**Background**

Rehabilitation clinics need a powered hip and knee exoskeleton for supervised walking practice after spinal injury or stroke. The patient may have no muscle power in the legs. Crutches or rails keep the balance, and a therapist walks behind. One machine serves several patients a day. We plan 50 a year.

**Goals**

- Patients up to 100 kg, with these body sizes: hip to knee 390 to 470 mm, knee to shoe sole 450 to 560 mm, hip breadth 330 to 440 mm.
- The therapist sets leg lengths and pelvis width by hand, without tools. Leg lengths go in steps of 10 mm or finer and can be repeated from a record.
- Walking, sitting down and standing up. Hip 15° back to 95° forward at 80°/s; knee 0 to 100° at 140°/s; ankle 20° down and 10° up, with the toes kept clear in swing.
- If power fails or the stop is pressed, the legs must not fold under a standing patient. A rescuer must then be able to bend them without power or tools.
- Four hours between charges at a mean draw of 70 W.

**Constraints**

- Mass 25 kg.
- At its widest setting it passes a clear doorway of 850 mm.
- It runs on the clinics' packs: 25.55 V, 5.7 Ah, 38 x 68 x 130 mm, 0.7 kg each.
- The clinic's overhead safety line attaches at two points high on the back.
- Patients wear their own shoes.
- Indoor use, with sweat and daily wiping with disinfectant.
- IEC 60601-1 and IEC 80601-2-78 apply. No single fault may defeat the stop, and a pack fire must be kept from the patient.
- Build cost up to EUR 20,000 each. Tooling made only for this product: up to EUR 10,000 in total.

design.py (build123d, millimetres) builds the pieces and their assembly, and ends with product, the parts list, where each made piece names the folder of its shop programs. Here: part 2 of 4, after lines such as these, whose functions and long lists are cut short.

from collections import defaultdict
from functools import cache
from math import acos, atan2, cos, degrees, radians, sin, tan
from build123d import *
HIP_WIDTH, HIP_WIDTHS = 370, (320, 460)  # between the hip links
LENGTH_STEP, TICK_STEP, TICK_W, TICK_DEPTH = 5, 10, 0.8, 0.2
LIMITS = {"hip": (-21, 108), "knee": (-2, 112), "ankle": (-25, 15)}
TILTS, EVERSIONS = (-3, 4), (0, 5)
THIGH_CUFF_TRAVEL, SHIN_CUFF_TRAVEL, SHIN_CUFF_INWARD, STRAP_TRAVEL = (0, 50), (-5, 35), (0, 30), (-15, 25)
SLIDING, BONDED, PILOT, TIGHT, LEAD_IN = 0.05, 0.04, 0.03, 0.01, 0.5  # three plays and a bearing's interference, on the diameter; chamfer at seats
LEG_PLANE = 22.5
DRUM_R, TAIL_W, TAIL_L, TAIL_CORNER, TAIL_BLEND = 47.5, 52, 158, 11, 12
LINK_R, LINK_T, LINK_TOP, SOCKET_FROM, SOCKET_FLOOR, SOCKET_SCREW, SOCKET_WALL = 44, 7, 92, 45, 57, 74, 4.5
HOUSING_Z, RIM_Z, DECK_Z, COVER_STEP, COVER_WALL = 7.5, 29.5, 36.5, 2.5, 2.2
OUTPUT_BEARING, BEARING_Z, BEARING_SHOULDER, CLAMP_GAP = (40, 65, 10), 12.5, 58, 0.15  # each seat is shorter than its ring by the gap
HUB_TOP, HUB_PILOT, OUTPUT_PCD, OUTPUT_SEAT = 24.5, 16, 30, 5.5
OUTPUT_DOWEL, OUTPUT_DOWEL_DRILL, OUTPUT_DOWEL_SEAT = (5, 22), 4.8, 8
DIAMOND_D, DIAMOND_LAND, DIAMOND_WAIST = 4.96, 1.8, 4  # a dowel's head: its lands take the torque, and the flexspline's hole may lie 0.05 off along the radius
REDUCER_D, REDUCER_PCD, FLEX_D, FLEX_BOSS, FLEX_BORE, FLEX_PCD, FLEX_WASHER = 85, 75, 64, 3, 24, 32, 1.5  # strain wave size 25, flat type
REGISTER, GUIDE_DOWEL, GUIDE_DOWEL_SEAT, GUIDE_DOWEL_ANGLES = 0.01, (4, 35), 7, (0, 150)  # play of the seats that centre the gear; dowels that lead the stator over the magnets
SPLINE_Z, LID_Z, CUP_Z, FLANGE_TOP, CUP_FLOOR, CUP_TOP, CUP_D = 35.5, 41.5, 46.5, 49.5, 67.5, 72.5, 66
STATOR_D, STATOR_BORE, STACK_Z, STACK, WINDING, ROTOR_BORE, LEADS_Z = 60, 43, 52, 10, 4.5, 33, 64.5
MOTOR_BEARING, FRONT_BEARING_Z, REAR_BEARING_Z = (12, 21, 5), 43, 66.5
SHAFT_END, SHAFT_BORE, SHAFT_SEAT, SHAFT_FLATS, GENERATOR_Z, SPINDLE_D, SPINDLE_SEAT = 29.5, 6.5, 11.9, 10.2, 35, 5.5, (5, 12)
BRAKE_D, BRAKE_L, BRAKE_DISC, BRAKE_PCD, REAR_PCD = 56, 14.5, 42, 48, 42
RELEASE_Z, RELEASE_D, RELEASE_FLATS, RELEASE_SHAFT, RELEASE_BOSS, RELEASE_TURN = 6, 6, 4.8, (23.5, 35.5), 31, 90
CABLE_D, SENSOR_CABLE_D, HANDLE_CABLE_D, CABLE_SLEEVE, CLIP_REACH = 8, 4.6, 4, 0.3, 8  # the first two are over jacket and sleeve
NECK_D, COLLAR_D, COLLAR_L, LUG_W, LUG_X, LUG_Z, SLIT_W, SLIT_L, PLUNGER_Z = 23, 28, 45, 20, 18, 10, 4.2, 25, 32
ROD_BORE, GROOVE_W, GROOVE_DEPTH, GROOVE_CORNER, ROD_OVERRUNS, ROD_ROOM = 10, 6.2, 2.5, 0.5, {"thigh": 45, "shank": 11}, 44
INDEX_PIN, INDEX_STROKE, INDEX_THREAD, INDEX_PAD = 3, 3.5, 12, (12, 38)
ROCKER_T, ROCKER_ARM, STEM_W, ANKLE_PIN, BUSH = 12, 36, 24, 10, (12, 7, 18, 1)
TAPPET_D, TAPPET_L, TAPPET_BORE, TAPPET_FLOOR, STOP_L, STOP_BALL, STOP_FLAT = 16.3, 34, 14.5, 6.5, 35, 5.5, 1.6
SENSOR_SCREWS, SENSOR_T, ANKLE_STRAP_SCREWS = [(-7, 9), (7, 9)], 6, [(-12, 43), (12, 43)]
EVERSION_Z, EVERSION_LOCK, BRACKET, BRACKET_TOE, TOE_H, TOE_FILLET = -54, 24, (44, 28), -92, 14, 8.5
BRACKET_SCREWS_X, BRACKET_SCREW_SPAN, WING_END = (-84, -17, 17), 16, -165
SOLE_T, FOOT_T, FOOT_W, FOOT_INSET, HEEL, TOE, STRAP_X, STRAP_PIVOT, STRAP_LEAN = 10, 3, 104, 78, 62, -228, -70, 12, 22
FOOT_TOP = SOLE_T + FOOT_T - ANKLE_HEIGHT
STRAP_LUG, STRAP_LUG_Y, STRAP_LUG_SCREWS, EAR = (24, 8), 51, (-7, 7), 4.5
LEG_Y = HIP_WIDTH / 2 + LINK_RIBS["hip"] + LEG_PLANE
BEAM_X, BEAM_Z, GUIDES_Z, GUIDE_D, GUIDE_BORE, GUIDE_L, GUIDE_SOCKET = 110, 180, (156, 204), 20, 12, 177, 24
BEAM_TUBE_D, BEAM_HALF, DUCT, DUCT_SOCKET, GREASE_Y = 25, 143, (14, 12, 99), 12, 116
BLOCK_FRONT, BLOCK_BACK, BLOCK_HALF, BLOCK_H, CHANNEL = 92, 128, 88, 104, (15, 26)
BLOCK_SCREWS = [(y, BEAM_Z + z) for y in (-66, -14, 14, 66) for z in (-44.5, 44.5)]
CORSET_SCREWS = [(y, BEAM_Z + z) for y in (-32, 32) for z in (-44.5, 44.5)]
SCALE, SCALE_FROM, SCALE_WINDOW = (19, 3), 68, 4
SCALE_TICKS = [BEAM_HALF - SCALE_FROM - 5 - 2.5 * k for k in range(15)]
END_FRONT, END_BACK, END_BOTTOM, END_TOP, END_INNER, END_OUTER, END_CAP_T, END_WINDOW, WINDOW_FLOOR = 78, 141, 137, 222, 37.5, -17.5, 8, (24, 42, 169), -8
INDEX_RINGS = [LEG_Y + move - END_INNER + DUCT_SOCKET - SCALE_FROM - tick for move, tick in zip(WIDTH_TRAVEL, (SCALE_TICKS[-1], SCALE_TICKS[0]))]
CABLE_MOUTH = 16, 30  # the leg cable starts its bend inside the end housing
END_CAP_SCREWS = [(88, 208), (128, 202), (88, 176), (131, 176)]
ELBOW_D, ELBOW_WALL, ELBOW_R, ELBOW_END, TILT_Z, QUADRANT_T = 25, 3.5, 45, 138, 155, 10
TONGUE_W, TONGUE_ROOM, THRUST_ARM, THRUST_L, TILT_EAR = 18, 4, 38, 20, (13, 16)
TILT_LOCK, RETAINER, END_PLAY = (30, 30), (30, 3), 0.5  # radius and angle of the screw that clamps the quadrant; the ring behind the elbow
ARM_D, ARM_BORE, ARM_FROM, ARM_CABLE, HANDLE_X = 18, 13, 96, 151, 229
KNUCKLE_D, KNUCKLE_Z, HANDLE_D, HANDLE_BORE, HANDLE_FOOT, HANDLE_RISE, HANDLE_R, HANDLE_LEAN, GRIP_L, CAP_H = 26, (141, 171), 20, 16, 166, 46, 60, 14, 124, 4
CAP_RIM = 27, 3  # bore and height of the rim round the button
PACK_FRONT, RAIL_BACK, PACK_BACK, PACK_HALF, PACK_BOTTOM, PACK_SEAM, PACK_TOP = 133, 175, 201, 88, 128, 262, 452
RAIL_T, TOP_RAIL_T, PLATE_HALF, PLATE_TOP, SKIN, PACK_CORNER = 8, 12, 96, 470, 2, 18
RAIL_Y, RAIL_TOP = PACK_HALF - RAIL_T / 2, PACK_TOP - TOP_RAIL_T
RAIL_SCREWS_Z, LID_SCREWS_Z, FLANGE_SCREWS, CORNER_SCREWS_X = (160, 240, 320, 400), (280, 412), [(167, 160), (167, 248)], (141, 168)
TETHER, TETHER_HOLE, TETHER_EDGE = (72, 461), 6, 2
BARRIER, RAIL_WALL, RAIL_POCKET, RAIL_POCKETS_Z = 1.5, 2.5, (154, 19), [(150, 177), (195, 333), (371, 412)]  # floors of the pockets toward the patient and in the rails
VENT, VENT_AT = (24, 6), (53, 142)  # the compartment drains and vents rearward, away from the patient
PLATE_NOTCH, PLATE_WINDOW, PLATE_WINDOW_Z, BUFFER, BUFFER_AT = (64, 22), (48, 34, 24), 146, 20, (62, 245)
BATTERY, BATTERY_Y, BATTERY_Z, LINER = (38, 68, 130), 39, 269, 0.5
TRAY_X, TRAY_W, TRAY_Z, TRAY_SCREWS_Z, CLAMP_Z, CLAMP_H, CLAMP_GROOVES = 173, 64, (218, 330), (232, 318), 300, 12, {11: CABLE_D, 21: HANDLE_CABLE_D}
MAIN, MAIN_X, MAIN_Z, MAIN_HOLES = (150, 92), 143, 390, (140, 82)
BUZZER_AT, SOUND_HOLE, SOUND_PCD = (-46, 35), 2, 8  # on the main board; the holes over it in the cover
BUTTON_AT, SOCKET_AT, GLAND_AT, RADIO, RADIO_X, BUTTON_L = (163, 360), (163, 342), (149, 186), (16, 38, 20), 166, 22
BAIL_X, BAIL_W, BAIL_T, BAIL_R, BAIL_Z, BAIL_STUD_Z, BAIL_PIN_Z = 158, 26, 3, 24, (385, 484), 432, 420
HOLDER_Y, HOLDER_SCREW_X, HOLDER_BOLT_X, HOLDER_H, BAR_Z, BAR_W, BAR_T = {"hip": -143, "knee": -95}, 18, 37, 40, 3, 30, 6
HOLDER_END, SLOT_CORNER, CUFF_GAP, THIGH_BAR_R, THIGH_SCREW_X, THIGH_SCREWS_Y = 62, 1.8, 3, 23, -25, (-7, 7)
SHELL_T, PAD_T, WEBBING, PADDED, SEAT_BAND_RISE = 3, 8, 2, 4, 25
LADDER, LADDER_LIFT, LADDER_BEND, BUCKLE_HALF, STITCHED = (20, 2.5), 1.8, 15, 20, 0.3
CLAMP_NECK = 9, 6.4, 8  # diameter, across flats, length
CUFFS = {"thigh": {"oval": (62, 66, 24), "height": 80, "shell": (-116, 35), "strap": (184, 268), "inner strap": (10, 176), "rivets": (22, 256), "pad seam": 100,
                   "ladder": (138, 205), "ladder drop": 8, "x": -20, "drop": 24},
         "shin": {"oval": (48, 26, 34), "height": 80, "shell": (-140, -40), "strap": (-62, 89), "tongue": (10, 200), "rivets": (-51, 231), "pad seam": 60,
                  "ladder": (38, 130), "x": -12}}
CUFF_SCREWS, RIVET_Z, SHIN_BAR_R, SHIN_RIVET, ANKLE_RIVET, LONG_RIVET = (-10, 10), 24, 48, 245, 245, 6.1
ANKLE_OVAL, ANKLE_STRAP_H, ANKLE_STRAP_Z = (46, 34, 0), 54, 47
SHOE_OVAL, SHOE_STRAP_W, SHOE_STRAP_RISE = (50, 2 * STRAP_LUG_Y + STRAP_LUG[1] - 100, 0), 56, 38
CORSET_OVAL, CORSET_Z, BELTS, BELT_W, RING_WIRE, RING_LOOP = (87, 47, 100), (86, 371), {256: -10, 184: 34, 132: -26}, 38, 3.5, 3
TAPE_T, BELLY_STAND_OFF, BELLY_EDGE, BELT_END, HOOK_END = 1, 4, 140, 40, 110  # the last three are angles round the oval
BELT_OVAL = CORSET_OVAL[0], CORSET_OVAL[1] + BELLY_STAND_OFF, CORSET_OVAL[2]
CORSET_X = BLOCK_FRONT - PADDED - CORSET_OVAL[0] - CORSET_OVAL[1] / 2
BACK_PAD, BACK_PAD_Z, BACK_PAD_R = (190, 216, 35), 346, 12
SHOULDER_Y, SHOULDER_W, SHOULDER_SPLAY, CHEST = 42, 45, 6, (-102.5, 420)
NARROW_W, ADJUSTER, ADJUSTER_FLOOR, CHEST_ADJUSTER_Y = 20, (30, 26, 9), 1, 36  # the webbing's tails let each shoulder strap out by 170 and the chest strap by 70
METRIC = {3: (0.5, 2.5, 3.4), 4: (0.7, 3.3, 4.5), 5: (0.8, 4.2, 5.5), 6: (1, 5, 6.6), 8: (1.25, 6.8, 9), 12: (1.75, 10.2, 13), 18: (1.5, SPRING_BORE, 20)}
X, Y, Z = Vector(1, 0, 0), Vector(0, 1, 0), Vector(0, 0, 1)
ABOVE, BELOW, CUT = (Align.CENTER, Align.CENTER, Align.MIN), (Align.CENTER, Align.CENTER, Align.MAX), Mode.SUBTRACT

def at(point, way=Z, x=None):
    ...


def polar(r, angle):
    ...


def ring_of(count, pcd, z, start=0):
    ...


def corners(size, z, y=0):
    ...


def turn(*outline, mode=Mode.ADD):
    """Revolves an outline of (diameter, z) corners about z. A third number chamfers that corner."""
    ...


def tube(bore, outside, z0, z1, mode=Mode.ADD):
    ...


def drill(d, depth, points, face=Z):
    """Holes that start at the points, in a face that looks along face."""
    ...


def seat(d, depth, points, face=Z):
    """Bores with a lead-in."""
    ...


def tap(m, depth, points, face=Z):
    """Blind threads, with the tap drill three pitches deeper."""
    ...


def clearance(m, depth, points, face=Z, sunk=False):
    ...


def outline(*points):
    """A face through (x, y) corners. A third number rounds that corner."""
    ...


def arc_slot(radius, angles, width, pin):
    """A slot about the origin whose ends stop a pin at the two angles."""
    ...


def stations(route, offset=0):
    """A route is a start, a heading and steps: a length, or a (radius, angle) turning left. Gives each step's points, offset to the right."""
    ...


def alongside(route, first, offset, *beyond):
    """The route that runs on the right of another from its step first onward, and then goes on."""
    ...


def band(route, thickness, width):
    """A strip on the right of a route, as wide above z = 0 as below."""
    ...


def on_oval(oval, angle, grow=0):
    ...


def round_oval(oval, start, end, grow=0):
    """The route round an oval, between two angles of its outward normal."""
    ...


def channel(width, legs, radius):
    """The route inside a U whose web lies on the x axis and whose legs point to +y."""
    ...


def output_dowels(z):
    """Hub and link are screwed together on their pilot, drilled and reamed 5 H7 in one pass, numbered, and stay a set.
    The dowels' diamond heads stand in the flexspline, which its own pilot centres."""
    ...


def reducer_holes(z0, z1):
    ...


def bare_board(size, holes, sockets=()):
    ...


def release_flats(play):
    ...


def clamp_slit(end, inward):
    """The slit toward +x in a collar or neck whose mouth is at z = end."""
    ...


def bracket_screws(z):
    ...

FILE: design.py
def make_foot_bracket():  # its toe backs the plate when the patient rolls onto the forefoot
    (length, width), top, instep = BRACKET, EVERSION_Z + EVERSION_LOCK + 8, FOOT_TOP + TOE_H
    half = [(width / 2, FOOT_TOP), (width / 2, EVERSION_Z, 20), (9, top, 6)]
    side = outline((BRACKET_TOE, FOOT_TOP), (length / 2, FOOT_TOP), (length / 2, top), (-length / 2, top), (-length / 2, instep, TOE_FILLET), (BRACKET_TOE, instep, 5))
    with BuildPart() as bracket:
        extrude(Plane.YZ * outline(*half, *[(-p[0], *p[1:]) for p in reversed(half)]), BRACKET_TOE, both=True)
        extrude(Plane.XZ * side, width, both=True, mode=Mode.INTERSECT)
        with Locations((0, 0, FOOT_TOP + 7)):
            Box(STEM_W + 0.1, width, 60, align=ABOVE, mode=CUT)
        drill(6 - PILOT, length + TOE_FILLET, [(length / 2, 0, EVERSION_Z)], X)  # reamed under size to grip the pin
        slot = arc_slot(EVERSION_LOCK, [90 + way * EVERSIONS[1] / 2 for way in (-1, 1)], 6.4, 6)
        extrude(Pos(Z=EVERSION_Z) * (Plane.YZ * slot), length / 2, dir=X, mode=CUT)
        tap(5, 9, bracket_screws(FOOT_TOP), -Z)
    return bracket.part


def footprint(*wing):
    """wing: the corners of what lies beside the shoe, under the bracket."""
    inner, outer = FOOT_INSET + FOOT_W / 2, FOOT_INSET - FOOT_W / 2
    (root_x, root_r), (tip_x, tip_r) = wing
    return outline((28, -17, 8), (28, outer + 10, 10), (HEEL, outer + 10, 22), (HEEL, inner - 10, 42), (-40, inner, 200), (TOE, inner, 46), (TOE, outer, 56), (root_x, outer, root_r), (tip_x, -17, tip_r))


def make_foot_plate():
    with BuildPart() as plate:
        with BuildSketch():
            add(footprint((WING_END, 20), (BRACKET_TOE - 4, 20)))
            with Locations((STRAP_X, FOOT_INSET)):  # ears under the strap lugs
                RectangleRounded(STRAP_LUG[0] + 4, FOOT_W + 2 * EAR, 4)
        extrude(amount=FOOT_T / 2, both=True)
        clearance(5, FOOT_T, bracket_screws(FOOT_T / 2))
        clearance(4, FOOT_T, [(STRAP_X + x, FOOT_INSET + side * STRAP_LUG_Y, FOOT_T / 2) for x in STRAP_LUG_SCREWS for side in (-1, 1)])
    return plate.part


def make_sole():
    with BuildPart() as sole:
        extrude(footprint((-28, 14), (-28, 8)), SOLE_T / 2, both=True)
        with BuildSketch():  # room for the screw heads
            with Locations([(x, 0) for x in BRACKET_SCREWS_X]):
                SlotCenterToCenter(BRACKET_SCREW_SPAN, 10, rotation=90)
            with Locations([(STRAP_X, FOOT_INSET + side * FOOT_W / 2) for side in (-1, 1)]):
                SlotCenterToCenter(2 * STRAP_LUG_SCREWS[1], 11)
        extrude(amount=SOLE_T, both=True, mode=CUT)
    return sole.part


def make_strap_lug():
    half, thickness = STRAP_LUG[0] / 2, STRAP_LUG[1]
    with BuildPart() as lug:
        extrude(outline((-half, -STRAP_PIVOT), (half, -STRAP_PIVOT), (half - 2, 8, 8), (2 - half, 8, 8)), thickness / 2, both=True)
        drill(5, thickness, [(0, 0, thickness / 2)])  # M5
        tap(4, 6.5, [(x, -STRAP_PIVOT, 0) for x in STRAP_LUG_SCREWS], -Y)
    return lug.part


# ---------------------------------------------------------------- Pelvis

def make_pelvis_block():
    with BuildPart() as block:
        with Locations((BEAM_X, 0, BEAM_Z)):
            Box(BLOCK_BACK - BLOCK_FRONT, 2 * BLOCK_HALF, BLOCK_H)
        with Locations((BLOCK_BACK, 0, BEAM_Z)):  # cable channel and the rebate for the scales
            Box(2 * CHANNEL[1], 2 * BLOCK_HALF, CHANNEL[0], mode=CUT)
            Box(2 * SCALE[1], 2 * BLOCK_HALF, SCALE[0] + 0.4, mode=CUT)
        with BuildSketch(Plane.YZ.offset(BLOCK_FRONT + BARRIER)), Locations((0, BEAM_Z)):  # room for the cables, shut toward the patient
            RectangleRounded(112, 79, 9)
        extrude(amount=BLOCK_BACK - BLOCK_FRONT, mode=CUT)
        seat(BEAM_TUBE_D, 2 * BLOCK_HALF, [(BEAM_X, BLOCK_HALF, z) for z in GUIDES_Z], Y)
        tap(5, 12, [(BLOCK_BACK, y, z) for y, z in BLOCK_SCREWS], X)
        tap(5, 12, [(BLOCK_FRONT, y, z) for y, z in CORSET_SCREWS], -X)
    return block.part


def grease_holes(d):
    drill(d, BEAM_TUBE_D / 2, [(-BEAM_TUBE_D / 2, 0, side * GREASE_Y) for side in (-1, 1)], -X)


def make_upper_beam_tube():
    with BuildPart() as sleeve:
        turn((GUIDE_D, -BEAM_HALF, LEAD_IN), (BEAM_TUBE_D - BONDED, -BEAM_HALF, LEAD_IN), (BEAM_TUBE_D - BONDED, BEAM_HALF, LEAD_IN), (GUIDE_D, BEAM_HALF, LEAD_IN))
        grease_holes(3)  # M3
    return sleeve.part


def make_lower_beam_tube():
    half = [(BEAM_TUBE_D - BONDED, BEAM_HALF - COLLAR_L), (NECK_D - BONDED, BEAM_HALF - COLLAR_L), (NECK_D - BONDED, BEAM_HALF, 0.3), (GUIDE_D, BEAM_HALF, LEAD_IN)]
    with BuildPart() as sleeve:
        turn(*[(p[0], -p[1], *p[2:]) for p in reversed(half)], *half)
        for side in (-1, 1):
            drill(GROOVE_W, 2 * LUG_X, clamp_slit(side * BEAM_HALF, -side), X)
        grease_holes(METRIC[3][1])
    return sleeve.part


def make_width_scale():
    with BuildPart() as strip:
        Box(BEAM_HALF - SCALE_FROM, *SCALE, align=(Align.MIN, Align.CENTER, Align.MAX))
        with Locations([(x, 0, 0) for x in SCALE_TICKS]):
            Box(1, SCALE[0], 2 * TICK_DEPTH, mode=CUT)
        with BuildSketch(), Locations(((SCALE_TICKS[0] + SCALE_TICKS[-1]) / 2, 0)):  # the duct's index rings are read through it
            SlotCenterToCenter(SCALE_TICKS[0] - SCALE_TICKS[-1], SCALE_WINDOW)
        extrude(amount=-SCALE[1], mode=CUT)
    return strip.part


def end_outline():
    return Plane.XZ * outline((END_FRONT, END_BOTTOM, 5), (END_BACK, END_BOTTOM, 5), (END_BACK, END_TOP, 28), (END_FRONT, END_TOP, 18))


def end_window():
    """It shows the handle's pin and lets the leg cable out."""
    with BuildSketch(Plane.XZ.offset(-WINDOW_FLOOR), mode=Mode.PRIVATE) as window, Locations((BEAM_X, END_WINDOW[2])):
        RectangleRounded(*END_WINDOW[:2], 5.5)
    extrude(window.sketch, 30, mode=CUT)


def thrust_point(y):
    return Vector(END_FRONT - QUADRANT_T / 2, y, TILT_Z + THRUST_ARM)


def make_left_end_housing():
    with BuildPart() as housing:
        extrude(Pos(Y=END_INNER) * end_outline(), END_INNER - END_OUTER)
        for y0, y1 in ((END_OUTER, -TONGUE_ROOM), (TONGUE_W + TONGUE_ROOM, END_INNER)):  # ears
            with Locations((END_FRONT, y0, TILT_Z + THRUST_ARM)):
                Box(TILT_EAR[0], y1 - y0, TILT_EAR[1], align=(Align.MAX, Align.MIN, Align.CENTER))
        drill(8, END_INNER - END_OUTER, [thrust_point(END_INNER)], Y)  # M8
        seat(ELBOW_D + 0.1, END_BACK - END_FRONT, [(END_FRONT, 0, TILT_Z)], -X)
        drill(RETAINER[0] + 1, END_BACK - ELBOW_END + END_PLAY, [(END_BACK, 0, TILT_Z)], X)
        tap(8, 17, [Vector(END_FRONT, *polar(*TILT_LOCK)) + Z * TILT_Z], -X)
        seat(GUIDE_D, GUIDE_SOCKET, [(BEAM_X, END_INNER, z) for z in GUIDES_Z], Y)
        drill(DUCT[0] + 0.1, DUCT_SOCKET, [(BEAM_X, END_INNER, BEAM_Z)], Y)
        drill(DUCT[1], END_INNER - END_OUTER, [(BEAM_X, END_INNER, BEAM_Z)], Y)
        drill(5.2, END_INNER, [(BEAM_X, END_INNER, TILT_Z)], Y)  # a drift reaches the handle's pin through the lower guide
        cross = [(END_BACK, END_INNER - GUIDE_SOCKET / 2, z) for z in GUIDES_Z]
        drill(9, END_BACK - BLOCK_BACK, cross, X)
        clearance(5, END_BACK - BEAM_X, cross, X)
        drill(5, END_BACK - END_FRONT, cross, X)  # M5
        tap(3, 7, [(x, END_OUTER, z) for x, z in END_CAP_SCREWS], -Y)
        end_window()
        with BuildSketch(Plane.XZ.offset(-END_OUTER)), Locations((BEAM_X - 2, GUIDES_Z[1] + 1)):  # lightening under the cap
            RectangleRounded(28, 23, 6.5)
        extrude(amount=-28, mode=CUT)
        seat(*CABLE_MOUTH, [(BEAM_X, WINDOW_FLOOR, BEAM_Z)], -Y)
    return housing.part


def make_right_end_housing():
    return mirror(make_left_end_housing(), Plane.XZ)


def make_left_end_cap():
    with BuildPart() as cap:
        extrude(Pos(Y=END_OUTER) * end_outline(), END_CAP_T)
        fillet(cap.edges().group_by(Axis.Y)[0], 4.5)
        screws = [(x, END_OUTER - END_CAP_T, z) for x, z in END_CAP_SCREWS]
        clearance(3, END_CAP_T, screws, -Y)
        drill(6.4, 2, screws, -Y)
        end_window()
    return cap.part


def make_right_end_cap():
    return mirror(make_left_end_cap(), Plane.XZ)


def make_cable_duct():
    with BuildPart() as duct:
        turn((DUCT[1], 0, 0.3), (DUCT[0], 0, 0.3), (DUCT[0], DUCT[2], 0.3), (DUCT[1], DUCT[2], 0.3))
        for z in INDEX_RINGS:  # one reads the narrower half of the widths, one the wider
            tube(DUCT[0] - 2 * TICK_DEPTH, DUCT[0], z - TICK_W / 2, z + TICK_W / 2, CUT)
    return duct.part


def bent_tube(route, outside, bore):
    """A tube along a route in the xz plane that starts upward."""
    legs = [[Plane.XZ.from_local_coords(p) for p in step] for step in stations(route)]
    path = Wire([Edge.make_line(*p) if len(p) == 2 else Edge.make_three_point_arc(*p) for p in legs])
    start = Plane(legs[0][0])
    sweep(Face(Wire.make_circle(outside / 2, start), [Wire.make_circle(bore / 2, start)]), path)


ELBOW = (0, SOCKET_FLOOR), 90, [TILT_Z - ELBOW_R - SOCKET_FLOOR, (ELBOW_R, -90), ELBOW_END - ELBOW_R]
HANDLE = (HANDLE_X, HANDLE_FOOT), 90, [HANDLE_RISE, (HANDLE_R, HANDLE_LEAN), GRIP_L]


def make_hip_elbow():
    with BuildPart() as elbow:
        bent_tube(ELBOW, ELBOW_D, ELBOW_D - 2 * ELBOW_WALL)
        drill(6.2, ELBOW_D, [(0, ELBOW_D / 2, SOCKET_SCREW)], Y)
        drill(6, ELBOW_D, [(BEAM_X, ELBOW_D / 2, TILT_Z)], Y)
    return elbow.part


def make_tilt_quadrant():
    (radius, angle), root, tip, lobe = TILT_LOCK, THRUST_ARM - TILT_EAR[1] / 2 - 3, THRUST_ARM + 6, END_INNER + 1
    with BuildPart() as quadrant:
        extrude(outline((-19, -19, 17), (12, -19, 16), (lobe, 5, 10), (lobe, root, 8), (TONGUE_W, root, 3), (TONGUE_W, tip, 2), (0, tip, 2), (0, root - 2, 15), (-19, 8, 16)),
                QUADRANT_T / 2, both=True)
        drill(ELBOW_D + 0.2, QUADRANT_T, [(0, 0, QUADRANT_T / 2)])
        extrude(arc_slot(radius, (angle - TILTS[1], angle - TILTS[0]), METRIC[8][2], 8), QUADRANT_T, both=True, mode=CUT)
    return quadrant.part


def make_elbow_retainer():
    """Welded to the handle's arm, which is pinned in the elbow: the leg stays in its housing with every tilt screw out."""
    with BuildPart() as ring:
        tube(ARM_D, RETAINER[0], 0, RETAINER[1])
    return ring.part


def make_handle_arm():
    end = HANDLE_X - 7
    with BuildPart() as arm:
        turn((ARM_BORE, ARM_FROM), (ARM_D - 0.3, ARM_FROM, LEAD_IN), (ARM_D - 0.3, ELBOW_END), (ARM_D - 0.15, ELBOW_END + 1), (ARM_D - 0.15, end, LEAD_IN), (ARM_BORE, end))
        drill(6, ARM_D, [(0, ARM_D / 2, BEAM_X)], Y)
        drill(7, ARM_D / 2, [(ARM_D / 2, 0, ARM_CABLE)], X)
    return arm.part


def make_handle_knuckle():
    low, high = KNUCKLE_Z
    with BuildPart() as knuckle:
        turn((0, low), (KNUCKLE_D, low, 2), (KNUCKLE_D, high, 1.5), (HANDLE_D + 0.2, high), (HANDLE_D + 0.2, HANDLE_FOOT), (HANDLE_BORE, HANDLE_FOOT), (HANDLE_BORE, low + 4), (0, low + 4))
        drill(ARM_D, KNUCKLE_D / 2, [(-KNUCKLE_D / 2, 0, TILT_Z)], -X)
    return knuckle.part


def make_handle_tube():
    with BuildPart() as upright:
        bent_tube(HANDLE, HANDLE_D, HANDLE_BORE)
    return upright.part


def make_button_cap():
    with BuildPart() as cap:
        turn((12, -10), (HANDLE_BORE - 0.2, -10, LEAD_IN), (HANDLE_BORE - 0.2, 0), (33, 0, 1), (33, CAP_H + CAP_RIM[1], 1.5),
             (CAP_RIM[0], CAP_H + CAP_RIM[1]), (CAP_RIM[0], CAP_H), (12, CAP_H))  # M12 x 1 inside
    return cap.part


# ---------------------------------------------------------------- Backpack

MAIN_POSTS = [(y, z) for y, z, _ in corners(MAIN_HOLES, 0, MAIN_Z)]
CENTRAL_PLATE = channel(2 * PACK_HALF, 40, PACK_CORNER - SKIN)
TRAY = channel(TRAY_W - 2 * SKIN, 12, SKIN)
BAIL = channel(2 * PACK_HALF, BAIL_Z[1] - BAIL_Z[0], BAIL_R)


def tether_holes(x):
    return [(x, side * TETHER[0], TETHER[1]) for side in (-1, 1)]


def make_back_plate():
    """It is the fire and fluid barrier between the patient and the packs and board."""
    with BuildPart() as plate:
        with BuildSketch(Plane.YZ.offset(BLOCK_BACK)):
            add(outline((-PLATE_HALF, PACK_BOTTOM, 6), (PLATE_HALF, PACK_BOTTOM, 6), (PLATE_HALF, PLATE_TOP, 15), (-PLATE_HALF, PLATE_TOP, 15)))
            with Locations((0, BEAM_Z + 3)):  # the leg cables pass here
                RectangleRounded(110, 30, 8, mode=CUT)
        extrude(amount=PACK_FRONT - BLOCK_BACK)
        with BuildSketch(Plane.YZ.offset(BLOCK_BACK + BARRIER)):  # blind pockets
            with Locations([(side * BATTERY_Y, BATTERY_Z + 8) for side in (-1, 1)]):
                RectangleRounded(52, 86, 10)
            with Locations((0, MAIN_Z - 3)):
                RectangleRounded(MAIN_HOLES[0] - 12, 86, 10)
        extrude(amount=PACK_FRONT - BLOCK_BACK, mode=CUT)
        clearance(5, 5, [(PACK_FRONT, y, z) for y, z in BLOCK_SCREWS], X, sunk=True)
        clearance(4, 5, [(BLOCK_BACK, side * RAIL_Y, z) for side in (-1, 1) for z in RAIL_SCREWS_Z], -X, sunk=True)
        drill(3, 5, [(PACK_FRONT, y, z) for y, z in MAIN_POSTS], X)  # M3
        drill(4, 5, [(PACK_FRONT, 0, z) for z in TRAY_SCREWS_Z], X)  # M4
        drill(TETHER_HOLE, 5, tether_holes(PACK_FRONT), X)
        fillet(plate.edges(Select.LAST).filter_by(GeomType.CIRCLE), TETHER_EDGE)  # no edge under the cord
    return plate.part


def side_rail(side):
    foot, face, out = PACK_BOTTOM + RAIL_T, side * PACK_HALF, Y * side
    with BuildPart() as rail:
        with Locations((PACK_FRONT, side * RAIL_Y, foot)):
            Box(RAIL_BACK - PACK_FRONT, RAIL_T, RAIL_TOP - foot, align=(Align.MIN, Align.CENTER, Align.MIN))
        tap(4, 8, [(PACK_FRONT, side * RAIL_Y, z) for z in RAIL_SCREWS_Z], -X)
        tap(3, 7, [(RAIL_BACK, side * RAIL_Y, z) for z in LID_SCREWS_Z], X)
        tap(4, 9, [(x, side * RAIL_Y, RAIL_TOP) for x in CORNER_SCREWS_X])
        tap(4, 9, [(x, side * RAIL_Y, foot) for x in CORNER_SCREWS_X], -Z)
        drill(4, RAIL_T, [(x, face, z) for x, z in FLANGE_SCREWS], out)  # M4
        drill(6, RAIL_T, [(BAIL_X, face, BAIL_STUD_Z), (BAIL_X, face, BAIL_PIN_Z)], out)  # M6, and 6 H7
        drill(8, RAIL_T, [(GLAND_AT[0], face, GLAND_AT[1])], out)  # M8 x 1
        for z0, z1 in RAIL_POCKETS_Z:  # lightening
            with BuildSketch(Plane((RAIL_POCKET[0], face - side * RAIL_WALL, (z0 + z1) / 2), X, -out)):
                RectangleRounded(RAIL_POCKET[1], z1 - z0, 5.5)
            extrude(amount=RAIL_T, mode=CUT)
        if side < 0:
            drill(12, RAIL_T, [(BUTTON_AT[0], face, BUTTON_AT[1])], out)  # M12 x 1
            drill(8, RAIL_T, [(SOCKET_AT[0], face, SOCKET_AT[1])], out)  # M8 x 1
    return rail.part


def make_left_rail():
    return side_rail(-1)


def make_right_rail():
    return side_rail(1)


def corner_screws(z):
    return [(x, side * RAIL_Y, z) for side in (-1, 1) for x in CORNER_SCREWS_X]


def radio_screws(z):
    return [(RADIO_X, side * 13, z) for side in (-1, 1)]

def make_top_rail():
    with BuildPart() as rail:
        section = outline((-PACK_HALF, RAIL_TOP), (PACK_HALF, RAIL_TOP), (PACK_HALF, PACK_TOP, 8), (-PACK_HALF, PACK_TOP, 8))
        extrude(Plane.YZ.offset(PACK_FRONT) * section, RAIL_BACK - PACK_FRONT)
        clearance(4, TOP_RAIL_T, corner_screws(PACK_TOP))
        drill(9, TOP_RAIL_T - 4, corner_screws(PACK_TOP))
        clearance(3, TOP_RAIL_T, radio_screws(PACK_TOP), sunk=True)
        with BuildSketch(Plane.XY.offset(RAIL_TOP)), Locations([((PACK_FRONT + RAIL_BACK) / 2, side * 47) for side in (-1, 1)]):  # lightening
            RectangleRounded(RAIL_BACK - PACK_FRONT - 2 * RAIL_WALL, 56, 5.5)
        extrude(amount=TOP_RAIL_T - RAIL_WALL, mode=CUT)
    return rail.part


def make_bottom_rail():
    back, corner = PACK_BACK - SKIN - 0.3, PACK_CORNER - SKIN + 0.5
    with BuildPart() as rail:
        plan = outline((PACK_FRONT, -PACK_HALF), (back, -PACK_HALF, corner), (back, PACK_HALF, corner), (PACK_FRONT, PACK_HALF))
        extrude(Pos(Z=PACK_BOTTOM) * plan, RAIL_T)
        clearance(4, RAIL_T, corner_screws(PACK_BOTTOM), -Z)
        drill(9, RAIL_T - 4, corner_screws(PACK_BOTTOM), -Z)
        with BuildSketch(Plane.XY.offset(PACK_BOTTOM + RAIL_T)), Locations(((PACK_FRONT + back) / 2, 0)):  # lightening
            RectangleRounded(50, 144, 9)
        extrude(amount=-5, mode=CUT)
    return rail.part


def make_central_plate():
    middle, (foot, head, high) = (PACK_BOTTOM + PACK_SEAM) / 2, PLATE_WINDOW
    window = [(foot / 2, 0, 3), (foot / 2, high / 2, 5), (head / 2, high, 3)]
    with BuildPart() as plate:
        band(CENTRAL_PLATE, SKIN, PACK_SEAM - PACK_BOTTOM)
        clearance(4, 2 * (PACK_HALF + SKIN), [(PACK_HALF + SKIN, PACK_BACK - SKIN - x, z - middle) for x, z in FLANGE_SCREWS], X)
        clearance(6, SKIN, [(side * BUFFER_AT[0], 0, BUFFER_AT[1] - middle) for side in (-1, 1)], Y)
        with BuildSketch(Plane.XZ):
            with Locations((0, PACK_SEAM - middle)):  # the cables are laid in through it
                RectangleRounded(PLATE_NOTCH[0], 2 * PLATE_NOTCH[1], 6)
            with Locations([(side * VENT_AT[0], VENT_AT[1] - middle) for side in (-1, 1)]):
                SlotOverall(*VENT)
            with Locations((0, PLATE_WINDOW_Z - middle)):  # takes the hook of the stand
                add(outline(*window, *[(-p[0], *p[1:]) for p in reversed(window)]))
        extrude(amount=SKIN, mode=CUT)
    return plate.part


def pack_skin(inset):
    front, half = RAIL_BACK - 20 - inset, PACK_HALF + SKIN - inset
    side = outline((front, PACK_SEAM - 20 - inset), (PACK_BACK - inset, PACK_SEAM - 20 - inset), (PACK_BACK - inset, PACK_TOP - 8 - inset), (front, PACK_TOP + 6 - inset))
    with BuildPart() as skin:
        extrude(Plane.XZ * side, half, both=True)
        fillet(skin.edges().filter_by(Axis.Z).group_by(Axis.X)[-1], PACK_CORNER - inset)
        fillet(skin.faces().sort_by(Axis.Z)[-1].edges().filter_by(lambda e: e.center().X > front + 1), 7 - inset)
    return skin.part


def lid_screws(x):
    return [(x, side * RAIL_Y, z) for side in (-1, 1) for z in LID_SCREWS_Z]


def make_backpack_cover():
    with BuildPart() as cover:
        with BuildPart(mode=Mode.PRIVATE) as room:
            add(pack_skin(2.5))
            drill(11, 60, lid_screws(PACK_BACK), X)  # leaves the screw bosses
        add(pack_skin(0))
        add(room.part, mode=CUT)
        split(bisect_by=Plane.YZ.offset(RAIL_BACK))
        split(bisect_by=Plane.XY.offset(PACK_SEAM + 0.5))
        with BuildSketch(Plane.YZ.offset(PACK_BACK)), Locations((0, PACK_SEAM)):  # a tongue closes the central plate's notch
            RectangleRounded(PLATE_NOTCH[0] - 1, 2 * PLATE_NOTCH[1] - 1, 5.5)
        extrude(amount=-2.5)
        clearance(3, 30, lid_screws(PACK_BACK), X)
        drill(6.6, PACK_BACK - RAIL_BACK - 10, lid_screws(PACK_BACK), X)
        drill(SOUND_HOLE, 3, [(PACK_BACK, BUZZER_AT[0] + y, MAIN_Z + BUZZER_AT[1] + z) for y, z, _ in [(0, 0, 0), *ring_of(6, SOUND_PCD, 0)]], X)
    return cover.part


def make_battery_cradle():
    with BuildPart() as cradle:
        Box(2 * (PACK_HALF - RAIL_T), BATTERY[2] + 16, 10, align=ABOVE)
        with GridLocations(2 * BATTERY_Y, 1, 2, 1):
            Box(*BATTERY[1:], 20, mode=CUT)
        with Locations((0, sum(TRAY_SCREWS_Z) / 2 - BATTERY_Z)):
            Box(2 * BATTERY_Y, TRAY_SCREWS_Z[1] - TRAY_SCREWS_Z[0] + 12, 20, mode=CUT)
    return cradle.part


def make_battery_liner():  # keeps the pack off the plate's screws
    with BuildPart() as liner:
        Box(BATTERY[1] - 1, BATTERY[2] - 1, LINER, align=ABOVE)
    return liner.part


def make_battery_pad():  # squeezed to 1.5 under the tray
    with BuildPart() as pad:
        Box(TRAY_W - 10, TRAY_SCREWS_Z[1] - TRAY_SCREWS_Z[0] - 14, 2, align=BELOW)
        drill(8, 2, [(0, CLAMP_Z - sum(TRAY_SCREWS_Z) / 2, 0)])
    return pad.part


def make_cable_tray():
    middle = sum(TRAY_Z) / 2
    with BuildPart() as tray:
        band(TRAY, SKIN, TRAY_Z[1] - TRAY_Z[0])
        clearance(4, SKIN, [(0, 0, z - middle) for z in TRAY_SCREWS_Z], Y)
        drill(4.2, SKIN, [(0, 0, CLAMP_Z - middle)], Y)  # clinch nut M3
    return tray.part


def make_cable_clamp():
    with BuildPart() as bar:
        with BuildSketch():
            Rectangle(TRAY_W - 4 * SKIN - 0.6, CLAMP_H, align=(Align.CENTER, Align.MIN))
            for x, d in CLAMP_GROOVES.items():
                with GridLocations(2 * x, 1, 2, 1):
                    SlotOverall(2 * d, d, rotation=90, mode=CUT)
        extrude(amount=4, both=True)
        clearance(3, CLAMP_H, [(0, CLAMP_H, 0)], Y)
    return bar.part


def make_main_board():
    return bare_board(MAIN, MAIN_HOLES)


def make_strap_slide():
    top, low = BAIL_Z[1] - BAIL_STUD_Z + STRAP_TRAVEL[0], BAIL_Z[1] - BAIL_PIN_Z + STRAP_TRAVEL[1]
    with BuildPart() as bail:
        band(BAIL, BAIL_T, BAIL_W)
        with BuildSketch(Plane.YZ), Locations(((top + low) / 2, 0)):
            SlotOverall(low - top + 6, 6.3)
        extrude(amount=PACK_HALF + BAIL_T, both=True, mode=CUT)
        clearance(5, BAIL_T, [(side * SHOULDER_Y, 0, 0) for side in (-1, 1)], Y)
    return bail.part


# ---------------------------------------------------------------- Cuffs and soft parts

THIGH_HALF, SHIN_HALF = ([sizes["oval"][0] + SHELL_T + straight / 2 for straight in sizes["oval"][1:]] for sizes in CUFFS.values())
THIGH_FRONT, THIGH_BACK, THIGH_INSET = CUFFS["thigh"]["x"] + THIGH_SCREW_X - 9, CUFFS["thigh"]["x"] + THIGH_HALF[0], THIGH_HALF[1] + CUFF_GAP
THIGH_BAR = (THIGH_FRONT, 0), 0, [THIGH_BACK - THIGH_FRONT - THIGH_BAR_R, (THIGH_BAR_R, 90), THIGH_INSET + THIGH_SCREWS_Y[1] + 9 - THIGH_BAR_R]
SHIN_FRONT, SHIN_INSET, SHIN_BAR_END = CUFFS["shin"]["x"] - SHIN_HALF[1], SHIN_HALF[0] + 4, HOLDER_END - SHIN_CUFF_TRAVEL[0]
SHIN_BAR = (SHIN_FRONT, SHIN_INSET + 50), -90, [SHIN_INSET + 50 - SHIN_BAR_R, (SHIN_BAR_R, 90), SHIN_BAR_END - SHIN_FRONT - SHIN_BAR_R]
SEAT_BAND = channel(2 * (LEG_Y - LEG_PLANE + HOUSING_Z - WEBBING), 135, 70)
SHOE_STRAP = (on_oval(SHOE_OVAL, 180).X, SHOE_STRAP_RISE + 10), -90, [SHOE_STRAP_RISE + 10, (SHOE_OVAL[0], 90)]
SHOULDER_STRAP = (12, 0), 180, [64, (30, -38), 34.3, (94, 110), 34, (20, 18), 26, (40, -28), 34]
SHOULDER_WEBBING = alongside(SHOULDER_STRAP, 3, PADDED + ADJUSTER_FLOOR - STITCHED, (40, 28), 36)
CHEST_STRAP = (0, -58), 90, [59 + CHEST_ADJUSTER_Y + ADJUSTER[0] / 2, (8, 100), 62]
RING_TAB = (-20, 0), 0, [20, (RING_LOOP, 230), 3.5, (6, -50), 10]
WING_FRONT, QUARTER = CORSET_OVAL[2] / 2 - 0.5, (CORSET_OVAL[0], 90)
CORSET = (on_oval(CORSET_OVAL, 180).X, -0.5), -90, [WING_FRONT, QUARTER, CORSET_OVAL[1], QUARTER, CORSET_OVAL[2], QUARTER, CORSET_OVAL[1], QUARTER, WING_FRONT]
LOOP_TAPE = *round_oval(CORSET_OVAL, BELT_END, 90, PADDED)[:2], [(CORSET_OVAL[0] + PADDED, 90 - BELT_END), CORSET_OVAL[1], (CORSET_OVAL[0] + PADDED, 90), WING_FRONT]
HOOK_TAPE = round_oval(BELT_OVAL, BELT_END, HOOK_END, PADDED + TAPE_T)
BELT = round_oval(BELT_OVAL, BELT_END, 360 - BELT_END, PADDED + 2 * TAPE_T)
BELLY_PAD = round_oval(BELT_OVAL, BELLY_EDGE, 360 - BELLY_EDGE, 2 * TAPE_T)
ANKLE_STRAP = round_oval(ANKLE_OVAL, -269, 89)
ANKLE_PAD = round_oval(ANKLE_OVAL, -298, 58, -PAD_T)
# Each strap opens. Oval, depth to the strap's outside, and the angles of the ladder strap's sewn end and of its buckle.
CLOSURES = {**{cuff: (sizes["oval"], SHELL_T + WEBBING, *sizes["ladder"]) for cuff, sizes in CUFFS.items()},
            "ankle": (ANKLE_OVAL, WEBBING, 40, 118), "shoe": (SHOE_OVAL, PADDED, 215, 315)}


def cuff_route(cuff, layer):
    sizes = CUFFS[cuff]
    if layer == "pad":
        return round_oval(sizes["oval"], sizes["pad seam"] - 358, sizes["pad seam"] - 2, -PAD_T)
    return round_oval(sizes["oval"], *sizes[layer], SHELL_T * ("strap" in layer))


def cuff_rivets(cuff):
    """Each rivet's place on the outside of the strap, and the way it looks."""
    sizes = CUFFS[cuff]
    return [(on_oval(sizes["oval"], a, SHELL_T + WEBBING) + Z * z, Vector(polar(1, a))) for a in sizes["rivets"] for z in (-RIVET_Z, RIVET_Z)]


def shin_rivet():
    return Vector(SHIN_FRONT + SHIN_BAR_R, SHIN_BAR_R) + Vector(polar(SHIN_BAR_R + BAR_T, SHIN_RIVET)), Vector(polar(1, SHIN_RIVET))


def ankle_rivet():
    return on_oval(ANKLE_OVAL, ANKLE_RIVET, WEBBING), Vector(polar(1, ANKLE_RIVET))


def rivet_hole(point, way):
    drill(4.2, PAD_T + WEBBING + 1, [point], way)


def make_cuff_holder():
    with BuildPart() as holder:
        plan = outline((-TAIL_W / 2, -HOLDER_H / 2, 3), (HOLDER_END, -HOLDER_H / 2, 3), (HOLDER_END, HOLDER_H / 2, 3), (-TAIL_W / 2, HOLDER_H / 2, 3))
        extrude(Pos(Z=HOUSING_Z) * plan, BAR_Z - BAR_T - HOUSING_Z)
        with Locations((0, 0, BAR_Z)):
            Box(4 * HOLDER_BOLT_X, BAR_W + 0.3, BAR_T, align=BELOW, mode=CUT)
        clearance(5, 6, [(side * HOLDER_SCREW_X, 0, BAR_Z) for side in (-1, 1)], -Z, sunk=True)
        with BuildSketch(), Locations((HOLDER_BOLT_X, 0)):
            RectangleRounded(CLAMP_NECK[0] + 0.2, CLAMP_NECK[1] + 0.1, 1.7)
        extrude(amount=HOUSING_Z, mode=CUT)
    return holder.part


def make_clamp_bolt():
    neck, flats, length = CLAMP_NECK
    with BuildPart() as bolt:
        turn((0, -2), (15, -2, LEAD_IN), (15, 0), (neck, 0), (neck, length), (4.6, length), (4.6, length + 2), (6, length + 2), (6, 25, 0.6), (0, 25))  # M6
        with GridLocations(1, flats + 4, 1, 2):
            Box(neck, 4, length, align=ABOVE, mode=CUT)
    return bolt.part


def bar_slot(travel):
    with BuildSketch(Plane.XZ, mode=Mode.PRIVATE) as slot, Locations((HOLDER_BOLT_X - sum(travel) / 2, 0)):
        RectangleRounded(travel[1] - travel[0] + CLAMP_NECK[0], CLAMP_NECK[1] + 0.3, SLOT_CORNER)
    extrude(slot.sketch, BAR_T, mode=CUT)


def make_thigh_bar():
    """It runs round behind the shell, so that the hip's push goes straight into it."""
    with BuildPart() as bar:
        band(THIGH_BAR, BAR_T, BAR_W)
        fillet(bar.edges().filter_by(Axis.Y).group_by(Axis.X)[0] + bar.edges().filter_by(Axis.X).group_by(Axis.Y)[-1], 6)
        bar_slot(THIGH_CUFF_TRAVEL)
        drill(5, BAR_T, [(CUFFS["thigh"]["x"] + THIGH_SCREW_X, 0, 0)], Y)  # M5
        drill(5, BAR_T, [(THIGH_BACK, THIGH_INSET + y, 0) for y in THIGH_SCREWS_Y], -X)
    return bar.part


def make_shin_bar():
    with BuildPart() as bar:
        band(SHIN_BAR, BAR_T, BAR_W)
        bar_slot(SHIN_CUFF_TRAVEL)
        with BuildSketch(Plane.YZ.offset(SHIN_FRONT)), Locations((SHIN_INSET + sum(SHIN_CUFF_INWARD) / 2, 0)):
            SlotOverall(SHIN_CUFF_INWARD[1] + 2 * CUFF_SCREWS[1] + 6, 6.3)
        extrude(amount=-BAR_T, mode=CUT)
        rivet_hole(*shin_rivet())
    return bar.part


def cuff_layer(cuff, layer):
    sizes = CUFFS[cuff]
    thickness, trim = {"shell": (SHELL_T, 6), "tongue": (SHELL_T, 6), "pad": (PAD_T, 0)}.get(layer, (WEBBING, 12))
    back, wall = (way * (sizes["oval"][0] + straight / 2) for way, straight in zip((1, -1), sizes["oval"][1:]))
    with BuildPart() as part:
        band(cuff_route(cuff, layer), thickness, sizes["height"] - trim)
        for rivet in cuff_rivets(cuff) * (layer != "pad"):
            rivet_hole(*rivet)
        if (cuff, layer) == ("thigh", "shell"):
            for z in (-sizes["drop"], sizes["drop"]):  # for either leg
                clearance(5, SHELL_T, [(THIGH_SCREW_X, wall, z)], Y)
                clearance(5, SHELL_T, [(back, y, z) for y in THIGH_SCREWS_Y], -X)
        if (cuff, layer) == ("shin", "shell"):
            drill(6, SHELL_T, [(x, wall, 0) for x in CUFF_SCREWS], Y)  # clinch studs
    return part.part


def make_thigh_shell():
    return cuff_layer("thigh", "shell")


def make_thigh_strap():
    return cuff_layer("thigh", "strap")


def make_thigh_inner_strap():
    return cuff_layer("thigh", "inner strap")


def make_thigh_pad():
    return cuff_layer("thigh", "pad")


def make_shin_shell():
    return cuff_layer("shin", "shell")


def make_shin_strap():
    return cuff_layer("shin", "strap")


def make_shin_tongue():  # it lies under the ladder strap where the cuff stands open on a large calf
    return cuff_layer("shin", "tongue")


def make_shin_pad():
    return cuff_layer("shin", "pad")


def make_ankle_strap():
    with BuildPart() as strap:
        band(ANKLE_STRAP, WEBBING, BELT_W)
        clearance(4, WEBBING, [(x, -ANKLE_OVAL[0], 0) for x, _ in ANKLE_STRAP_SCREWS], Y)
        rivet_hole(*ankle_rivet())
    return strap.part


def make_ankle_pad():
    with BuildPart() as pad:
        band(ANKLE_PAD, PAD_T, ANKLE_STRAP_H)
    return pad.part


def make_shoe_strap():
    end, taper = SHOE_STRAP[0][1], SHOE_STRAP[0][1] - 42
    with BuildPart() as strap:
        band(SHOE_STRAP, PADDED, SHOE_STRAP_W)
        for edge in (-SHOE_STRAP_W / 2, SHOE_STRAP_W / 2):
            extrude(Plane.YZ * outline((taper, edge), (end, 0.3 * edge), (end, edge)), FOOT_W, both=True, mode=CUT)
        clearance(5, FOOT_W, [(0, SHOE_STRAP_RISE, 0)], X)
    return strap.part


def make_seat_band():
    with BuildPart() as seat_band:
        band(SEAT_BAND, WEBBING, BELT_W)
        along, across = polar(HOLDER_SCREW_X, SEAT_BAND_RISE)
        clearance(5, 2 * HIP_WIDTH, [(HIP_WIDTH, SEAT_BAND[0][1] - TAIL_W / 2 + side * along, side * across) for side in (-1, 1)], X)
    return seat_band.part


def make_band_clamp():
    with BuildPart() as plate:
        with BuildSketch():
            RectangleRounded(TAIL_W, 16, 4)
        extrude(amount=SKIN)
        clearance(5, SKIN, [(side * HOLDER_SCREW_X, 0, SKIN) for side in (-1, 1)])
    return plate.part


def make_corset():
    with BuildPart() as corset:
        band(CORSET, PADDED, CORSET_Z[1] - CORSET_Z[0])
        clearance(5, PADDED, [(BLOCK_FRONT - CORSET_X, y, z - sum(CORSET_Z) / 2) for y, z in CORSET_SCREWS], X)
    return corset.part


def make_belly_pad():
    with BuildPart() as pad:
        band(BELLY_PAD, PADDED, CORSET_Z[1] - CORSET_Z[0])
    return pad.part


def make_corset_plate():
    with BuildPart() as plate:
        with BuildSketch():
            RectangleRounded(84, BLOCK_H + 6, 10)
        extrude(amount=SKIN)
        clearance(5, SKIN, [(y, z - BEAM_Z, SKIN) for y, z in CORSET_SCREWS])
    return plate.part


def make_lumbar_liner():
    with BuildPart() as liner:
        with BuildSketch():
            RectangleRounded(110, 200, 25)
        extrude(amount=10)
    return liner.part


def make_corset_belt():
    with BuildPart() as belt:
        band(BELT, WEBBING, BELT_W)
    return belt.part


def make_ring_tab():
    with BuildPart() as tab:
        band(RING_TAB, 1, 25)
    return tab.part


def make_shoulder_strap():
    with BuildPart() as strap:
        band(SHOULDER_STRAP, PADDED, SHOULDER_W)
        for side in (-1, 1):
            extrude(Plane.XZ * outline((12, side * 12), (-15, side * 12), (-50, side * SHOULDER_W / 2), (12, side * SHOULDER_W / 2)), -PADDED, mode=CUT)
        clearance(5, PADDED, [(0, PADDED, 0)], Y)
    return strap.part


def make_shoulder_webbing():
    with BuildPart() as strap:
        band(SHOULDER_WEBBING, WEBBING, NARROW_W)
    return strap.part


def make_chest_strap():
    with BuildPart() as strap:
        band(CHEST_STRAP, WEBBING, NARROW_W)
    return strap.part


def cushion(grow):
    with BuildPart() as body:
        with BuildSketch():
            RectangleRounded(BACK_PAD[0] + 2 * grow, BACK_PAD[1] + 2 * grow, 25 + grow)
        extrude(amount=BACK_PAD[2] + grow)
        fillet(body.edges().group_by(Axis.Z)[-1], BACK_PAD_R + grow)
    return body.part


def make_back_pad():
    return cushion(0)


def make_back_pad_cover():
    with BuildPart() as cover:
        add(cushion(1))
        add(cushion(0), mode=CUT)
    return cover.part


# ---------------------------------------------------------------- Bought parts

HEADS = {"Cap": {3: (5.5, 3, 2.5), 4: (7, 4, 3), 5: (8.5, 5, 4), 6: (10, 6, 5), 8: (13, 8, 6)},
         "Button": {3: (5.7, 1.65, 2), 4: (7.6, 2.2, 2.5), 5: (9.5, 2.75, 3), 6: (10.5, 3.3, 4)}}
SCREW_STANDARDS = {"Cap": "ISO4762", "Button": "ISO7380", "Countersunk": "ISO10642", "Set": "ISO4026"}


def hexagon(across, z0, z1, mode=Mode.ADD):
    extrude(Pos(Z=z0) * outline(*[polar(across / 2 / cos(radians(30)), 60 * k) for k in range(6)]), z1 - z0, mode=mode)


def make_screw(name):
    kind, _, size = name.split()
    d, length = map(int, size[1:].split("x"))
    across, high, key = HEADS[kind][d] if kind in HEADS else (2.24 * d, 0, d / 2 + 0.5 * (kind != "Set"))
    head = {"Cap": [(d, 0), (across, 0), (across, high, 0.1 * d)], "Set": [(d, 0)], "Countersunk": [(d, (d - across) / 2), (across, 0)],
            "Button": [(d, 0), (across, 0), (across, 0.15 * high), (0.9 * across, 0.4 * high), (0.48 * across, high)]}[kind]
    with BuildPart() as screw:
        turn((0, -length), (d, -length, min(0.12 * d, 0.6)), *head, (0, high))
        hexagon(key, high - 0.45 * d, high, CUT)
    return screw.part


def make_ring(bore, outside, width):
    with BuildPart() as ring:
        tube(bore, outside, 0, width)
    return ring.part


def make_roller_race(d):
    """A ring of the crossed roller bearing. The row of rollers is a ridge on the inner one."""
    width, track, half = OUTPUT_BEARING[2], 52, 2.7
    land = track + (0.5 if d > track else -0.5)
    with BuildPart() as ring:
        turn((d, 0, LEAD_IN), (land, 0), (land, width / 2 - half), (max(land, track) + 2 * half, width / 2), (land, width / 2 + half), (land, width), (d, width, LEAD_IN))
    return ring.part


def make_dowel(d, length):
    with BuildPart() as pin:
        turn((0, 0), (d, 0, 0.1 * d), (d, length, 0.1 * d), (0, length))
    return pin.part


def make_output_dowel():
    """Pressed in with its lands along y, the way in which the torque bears."""
    land = polar(DIAMOND_D / 2, degrees(acos(DIAMOND_LAND / DIAMOND_D)))
    half = [(land[0], -land[1]), (DIAMOND_WAIST / 2, 0), land, (0, DIAMOND_D)]
    with BuildPart() as pin:
        add(make_dowel(*OUTPUT_DOWEL))
        tube(DIAMOND_D, 2 * DIAMOND_D, 0, FLEX_BOSS, CUT)
        with BuildSketch():
            Circle(2 * DIAMOND_D)
            add(outline(*half, *[(-x, -y) for x, y in half]), mode=CUT)
        extrude(amount=FLEX_BOSS, mode=CUT)
    return pin.part


def make_spring_pin(length):
    with BuildPart() as pin:
        turn((3.6, 0), (4.8, 0), (6, -1.3), (6, 1.3 - length), (4.8, -length), (3.6, -length))
        Box(0.72, 6, length, align=(Align.CENTER, Align.MAX, Align.MAX), mode=CUT)
    return pin.part


def make_clinch_nut():
    with BuildPart() as nut:
        turn((3, -0.9), (4.2, -0.9), (4.2, 0), (6.3, 0), (6.3, 1.5), (3, 1.5))
    return nut.part


def make_stud():
    with BuildPart() as stud:
        tube(0, 6, -25, 0)
    return stud.part


def make_nut(d, across, high):
    with BuildPart() as nut:
        hexagon(across, 0, high)
        drill(d, high, [(0, 0, high)])
    return nut.part


def make_standoff(d, across, high):
    with BuildPart() as post:
        hexagon(across, 0, high)
        tube(0, d, -5, 0)
        drill(d, 8, [(0, 0, high)])
    return post.part


def make_knurled_nut():
    with BuildPart() as nut:
        turn((6, 0), (12, 0), (12, 7.8), (24, 7.8, 0.5), (24, 13.8, 0.5), (6, 13.8))
    return nut.part


def make_rivet(grip):
    with BuildPart() as rivet:
        turn((0, 2.4), (4, 1.8), (7, 0), (4, 0), (4, -grip), (7, -grip), (4, -grip - 1.8), (0, -grip - 2.4))
    return rivet.part


def make_cam_lever():  # drawn shut and as one piece
    with BuildPart() as lever:
        tube(0, 15, 0, 3.5)
        with BuildSketch(Plane.XZ):
            with Locations((0, 10.5)):
                Circle(7.5)
            add(outline((0, 11), (20, 11, 20), (44, 7, 1.5), (44, 11, 1.5), (20, 16, 30), (0, 17.5)))
        extrude(amount=6, both=True)
        drill(6, 16, [(0, 0, 0)], -Z)
    return lever.part


def make_ball_plunger():
    """Its ball is drawn pressed in."""
    with BuildPart() as plunger:
        turn((0, -15), (6, -15), (6, 0), (2, 0), (0, 0.3))
        hexagon(3, -15, -12.6, CUT)
    return plunger.part


def make_index_plunger():
    with BuildPart() as body:
        turn((0, -INDEX_THREAD), (6, -INDEX_THREAD, 0.3), (6, 0), (0, 0))
        hexagon(8, 0, 4.5)
        drill(INDEX_PIN + 0.1, 2 * INDEX_THREAD, [(0, 0, -INDEX_THREAD)], -Z)
        drill(4.2, 3 + INDEX_STROKE, [(0, 0, -INDEX_THREAD)], -Z)
    return body.part


def make_index_pin():
    tip = -INDEX_THREAD - INDEX_STROKE
    with BuildPart() as pin:
        turn((0, tip), (INDEX_PIN, tip, 0.3), (INDEX_PIN, 4.5), (8, 4.5), (8, 8), (12, 10), (12, 14, 1), (0, 14))
        tube(0, 4.1, -INDEX_THREAD, 3 - INDEX_THREAD)
    return pin.part


def make_ankle_stop():
    """The flat of its ball is drawn as the rocker turns it."""
    with BuildPart() as screw:
        Sphere(STOP_BALL / 2, rotation=(0, LIMITS["ankle"][1], 0))
        split(bisect_by=Plane.XY.rotated((0, LIMITS["ankle"][1], 0)).offset(-STOP_FLAT))
        turn((0, 0.3), (8, 0.3, 1), (8, STOP_L - STOP_FLAT, 0.6), (0, STOP_L - STOP_FLAT))
        hexagon(4, STOP_L - STOP_FLAT - 4, STOP_L, CUT)
    return screw.part


def make_thrust_screw():
    """The flat of its ball lies at z = 0."""
    with BuildPart() as screw:
        with Locations((0, 0, STOP_FLAT)):
            Sphere(STOP_BALL / 2)
        split(bisect_by=Plane.XY)
        turn((0, STOP_FLAT + 0.3), (8, STOP_FLAT + 0.3, 1), (8, THRUST_L, 0.6), (0, THRUST_L))
        hexagon(4, THRUST_L - 4, THRUST_L, CUT)
    return screw.part


def make_battery_buffer():
    with BuildPart() as buffer:
        tube(0, BUFFER, 0, PACK_BACK - SKIN - PACK_FRONT - LINER - BATTERY[0])
        drill(6, 8, [(0, 0, 0)], -Z)
    return buffer.part


def make_ankle_bush():
    outside, length, flange, lip = BUSH
    with BuildPart() as bush:
        turn((ANKLE_PIN, lip, 0.55), (flange, lip), (flange, 0), (outside, 0), (outside, lip - length, 0.35), (ANKLE_PIN, lip - length))
        Box(0.2, flange, 3 * length, align=(Align.CENTER, Align.MAX, Align.CENTER), mode=CUT)
    return bush.part


def make_o_ring():
    with BuildPart() as ring:
        Torus(41.75, 0.75)
    return ring.part


def make_circular_spline():
    with BuildPart() as spline:
        tube(FLEX_D + 0.2, REDUCER_D - REGISTER, SPLINE_Z, LID_Z)
        reducer_holes(SPLINE_Z, LID_Z)
    return spline.part


def make_flexspline():
    floor = HUB_TOP + FLEX_BOSS
    with BuildPart() as cup:
        turn((FLEX_BORE, HUB_TOP), (40, HUB_TOP), (40, floor - 0.5), (FLEX_D, floor - 0.5), (FLEX_D, LID_Z), (FLEX_D - 1, LID_Z), (FLEX_D - 1, floor), (FLEX_BORE, floor))
        clearance(4, FLEX_BOSS, ring_of(8, FLEX_PCD, floor, 22.5))
        drill(OUTPUT_DOWEL[0], FLEX_BOSS, output_dowels(floor))  # 5 H7
    return cup.part


def flatted_bore():
    with BuildSketch(mode=Mode.PRIVATE) as bore:
        Circle(SHAFT_SEAT / 2)
        Rectangle(SHAFT_FLATS, SHAFT_SEAT, mode=Mode.INTERSECT)
    extrude(bore.sketch, 100, mode=CUT)


def make_wave_generator():
    with BuildPart() as generator:
        turn((0, GENERATOR_Z), (FLEX_D - 1.2, GENERATOR_Z), (FLEX_D - 1.2, LID_Z - 0.5), (14.5, LID_Z - 0.5), (14.5, FRONT_BEARING_Z), (0, FRONT_BEARING_Z))
        drill(9, 6, ring_of(6, 33, LID_Z - 0.5))
        flatted_bore()
    return generator.part


def make_stator():
    inner, outer, top = STATOR_BORE + 2.6, STATOR_D - 3.6, STACK_Z + STACK
    with BuildPart() as stator:
        turn((STATOR_BORE, STACK_Z), (inner, STACK_Z), (inner, STACK_Z - WINDING, 1.3), (outer, STACK_Z - WINDING, 1.3), (outer, STACK_Z), (STATOR_D, STACK_Z),
             (STATOR_D, top), (outer, top), (outer, top + WINDING, 1), (inner, top + WINDING, 1.3), (inner, top), (STATOR_BORE, top))
    return stator.part


def make_brake_body():
    with BuildPart() as body:
        turn((19, 0), (BRAKE_D, 0), (BRAKE_D, BRAKE_L, 1.5), (19, BRAKE_L))
        tube(0, BRAKE_DISC + 1, 2.1, 4.3, CUT)
        clearance(3, BRAKE_L, ring_of(3, BRAKE_PCD, BRAKE_L))
        drill(6.2, 3, ring_of(3, BRAKE_PCD, BRAKE_L))
        drill(3, 7, ring_of(3, REAR_PCD, BRAKE_L, 90))
        with Locations(at((0, RELEASE_SHAFT[0], RELEASE_Z), Y, X)):
            Cylinder(5, RELEASE_BOSS - RELEASE_SHAFT[0], align=ABOVE)
            Cylinder(RELEASE_D / 2 + SLIDING, RELEASE_BOSS, align=ABOVE, mode=CUT)
            Cylinder(4.2, 2.1, 2 * RELEASE_TURN, align=(Align.CENTER, Align.MIN, Align.MIN), mode=CUT)
    return body.part


def make_brake_cam():
    foot, end = RELEASE_SHAFT
    with BuildPart() as cam:
        tube(0, RELEASE_D, foot, RELEASE_BOSS)
        extrude(release_flats(0), end - RELEASE_BOSS, dir=-Z)
        with Locations((0, 0, foot)):
            Cylinder(4.1, 2, RELEASE_TURN, align=(Align.MIN,) * 3)
        drill(3, 7, [(0, 0, end)])
    return cam.part


def make_brake_disc():
    with BuildPart() as disc:
        tube(0, 17, 0.5, 7)
        tube(0, BRAKE_DISC, 2.2, 4.2)
        flatted_bore()
    return disc.part


def make_cable_clip(d):
    with BuildPart() as clip:
        with BuildSketch(Plane.XZ):
            add(outline((-4, 0), (CLIP_REACH, 0), (CLIP_REACH, 2), (-4, 2)))
            with Locations((CLIP_REACH, d / 2 + 1)):
                Circle(d / 2 + 1)
                Circle(d / 2, mode=CUT)
        extrude(amount=4, both=True)
        clearance(3, 2, [(0, 0, 2)])
    return clip.part


def make_ankle_sensor():
    with BuildPart() as sensor:
        extrude(outline((-8, -9, 5), (8, -9, 5), (12, 14, 3), (-12, 14, 3)), SENSOR_T)
        drill(BUSH[0] + 1, 0.5, [(0, 0, 0)], -Z)
        clearance(3, SENSOR_T, [(x, y, SENSOR_T) for x, y in SENSOR_SCREWS])
    return sensor.part


def make_battery():
    with BuildPart() as pack:
        Box(*BATTERY, align=(Align.MIN, Align.CENTER, Align.CENTER))
        fillet(pack.edges(), 4)
    return pack.part


def make_radio_module():
    with BuildPart() as radio:
        with Locations((RADIO_X, 0, RAIL_TOP)):
            Box(*RADIO, align=BELOW)
        drill(3, 6, radio_screws(RAIL_TOP))
    return radio.part
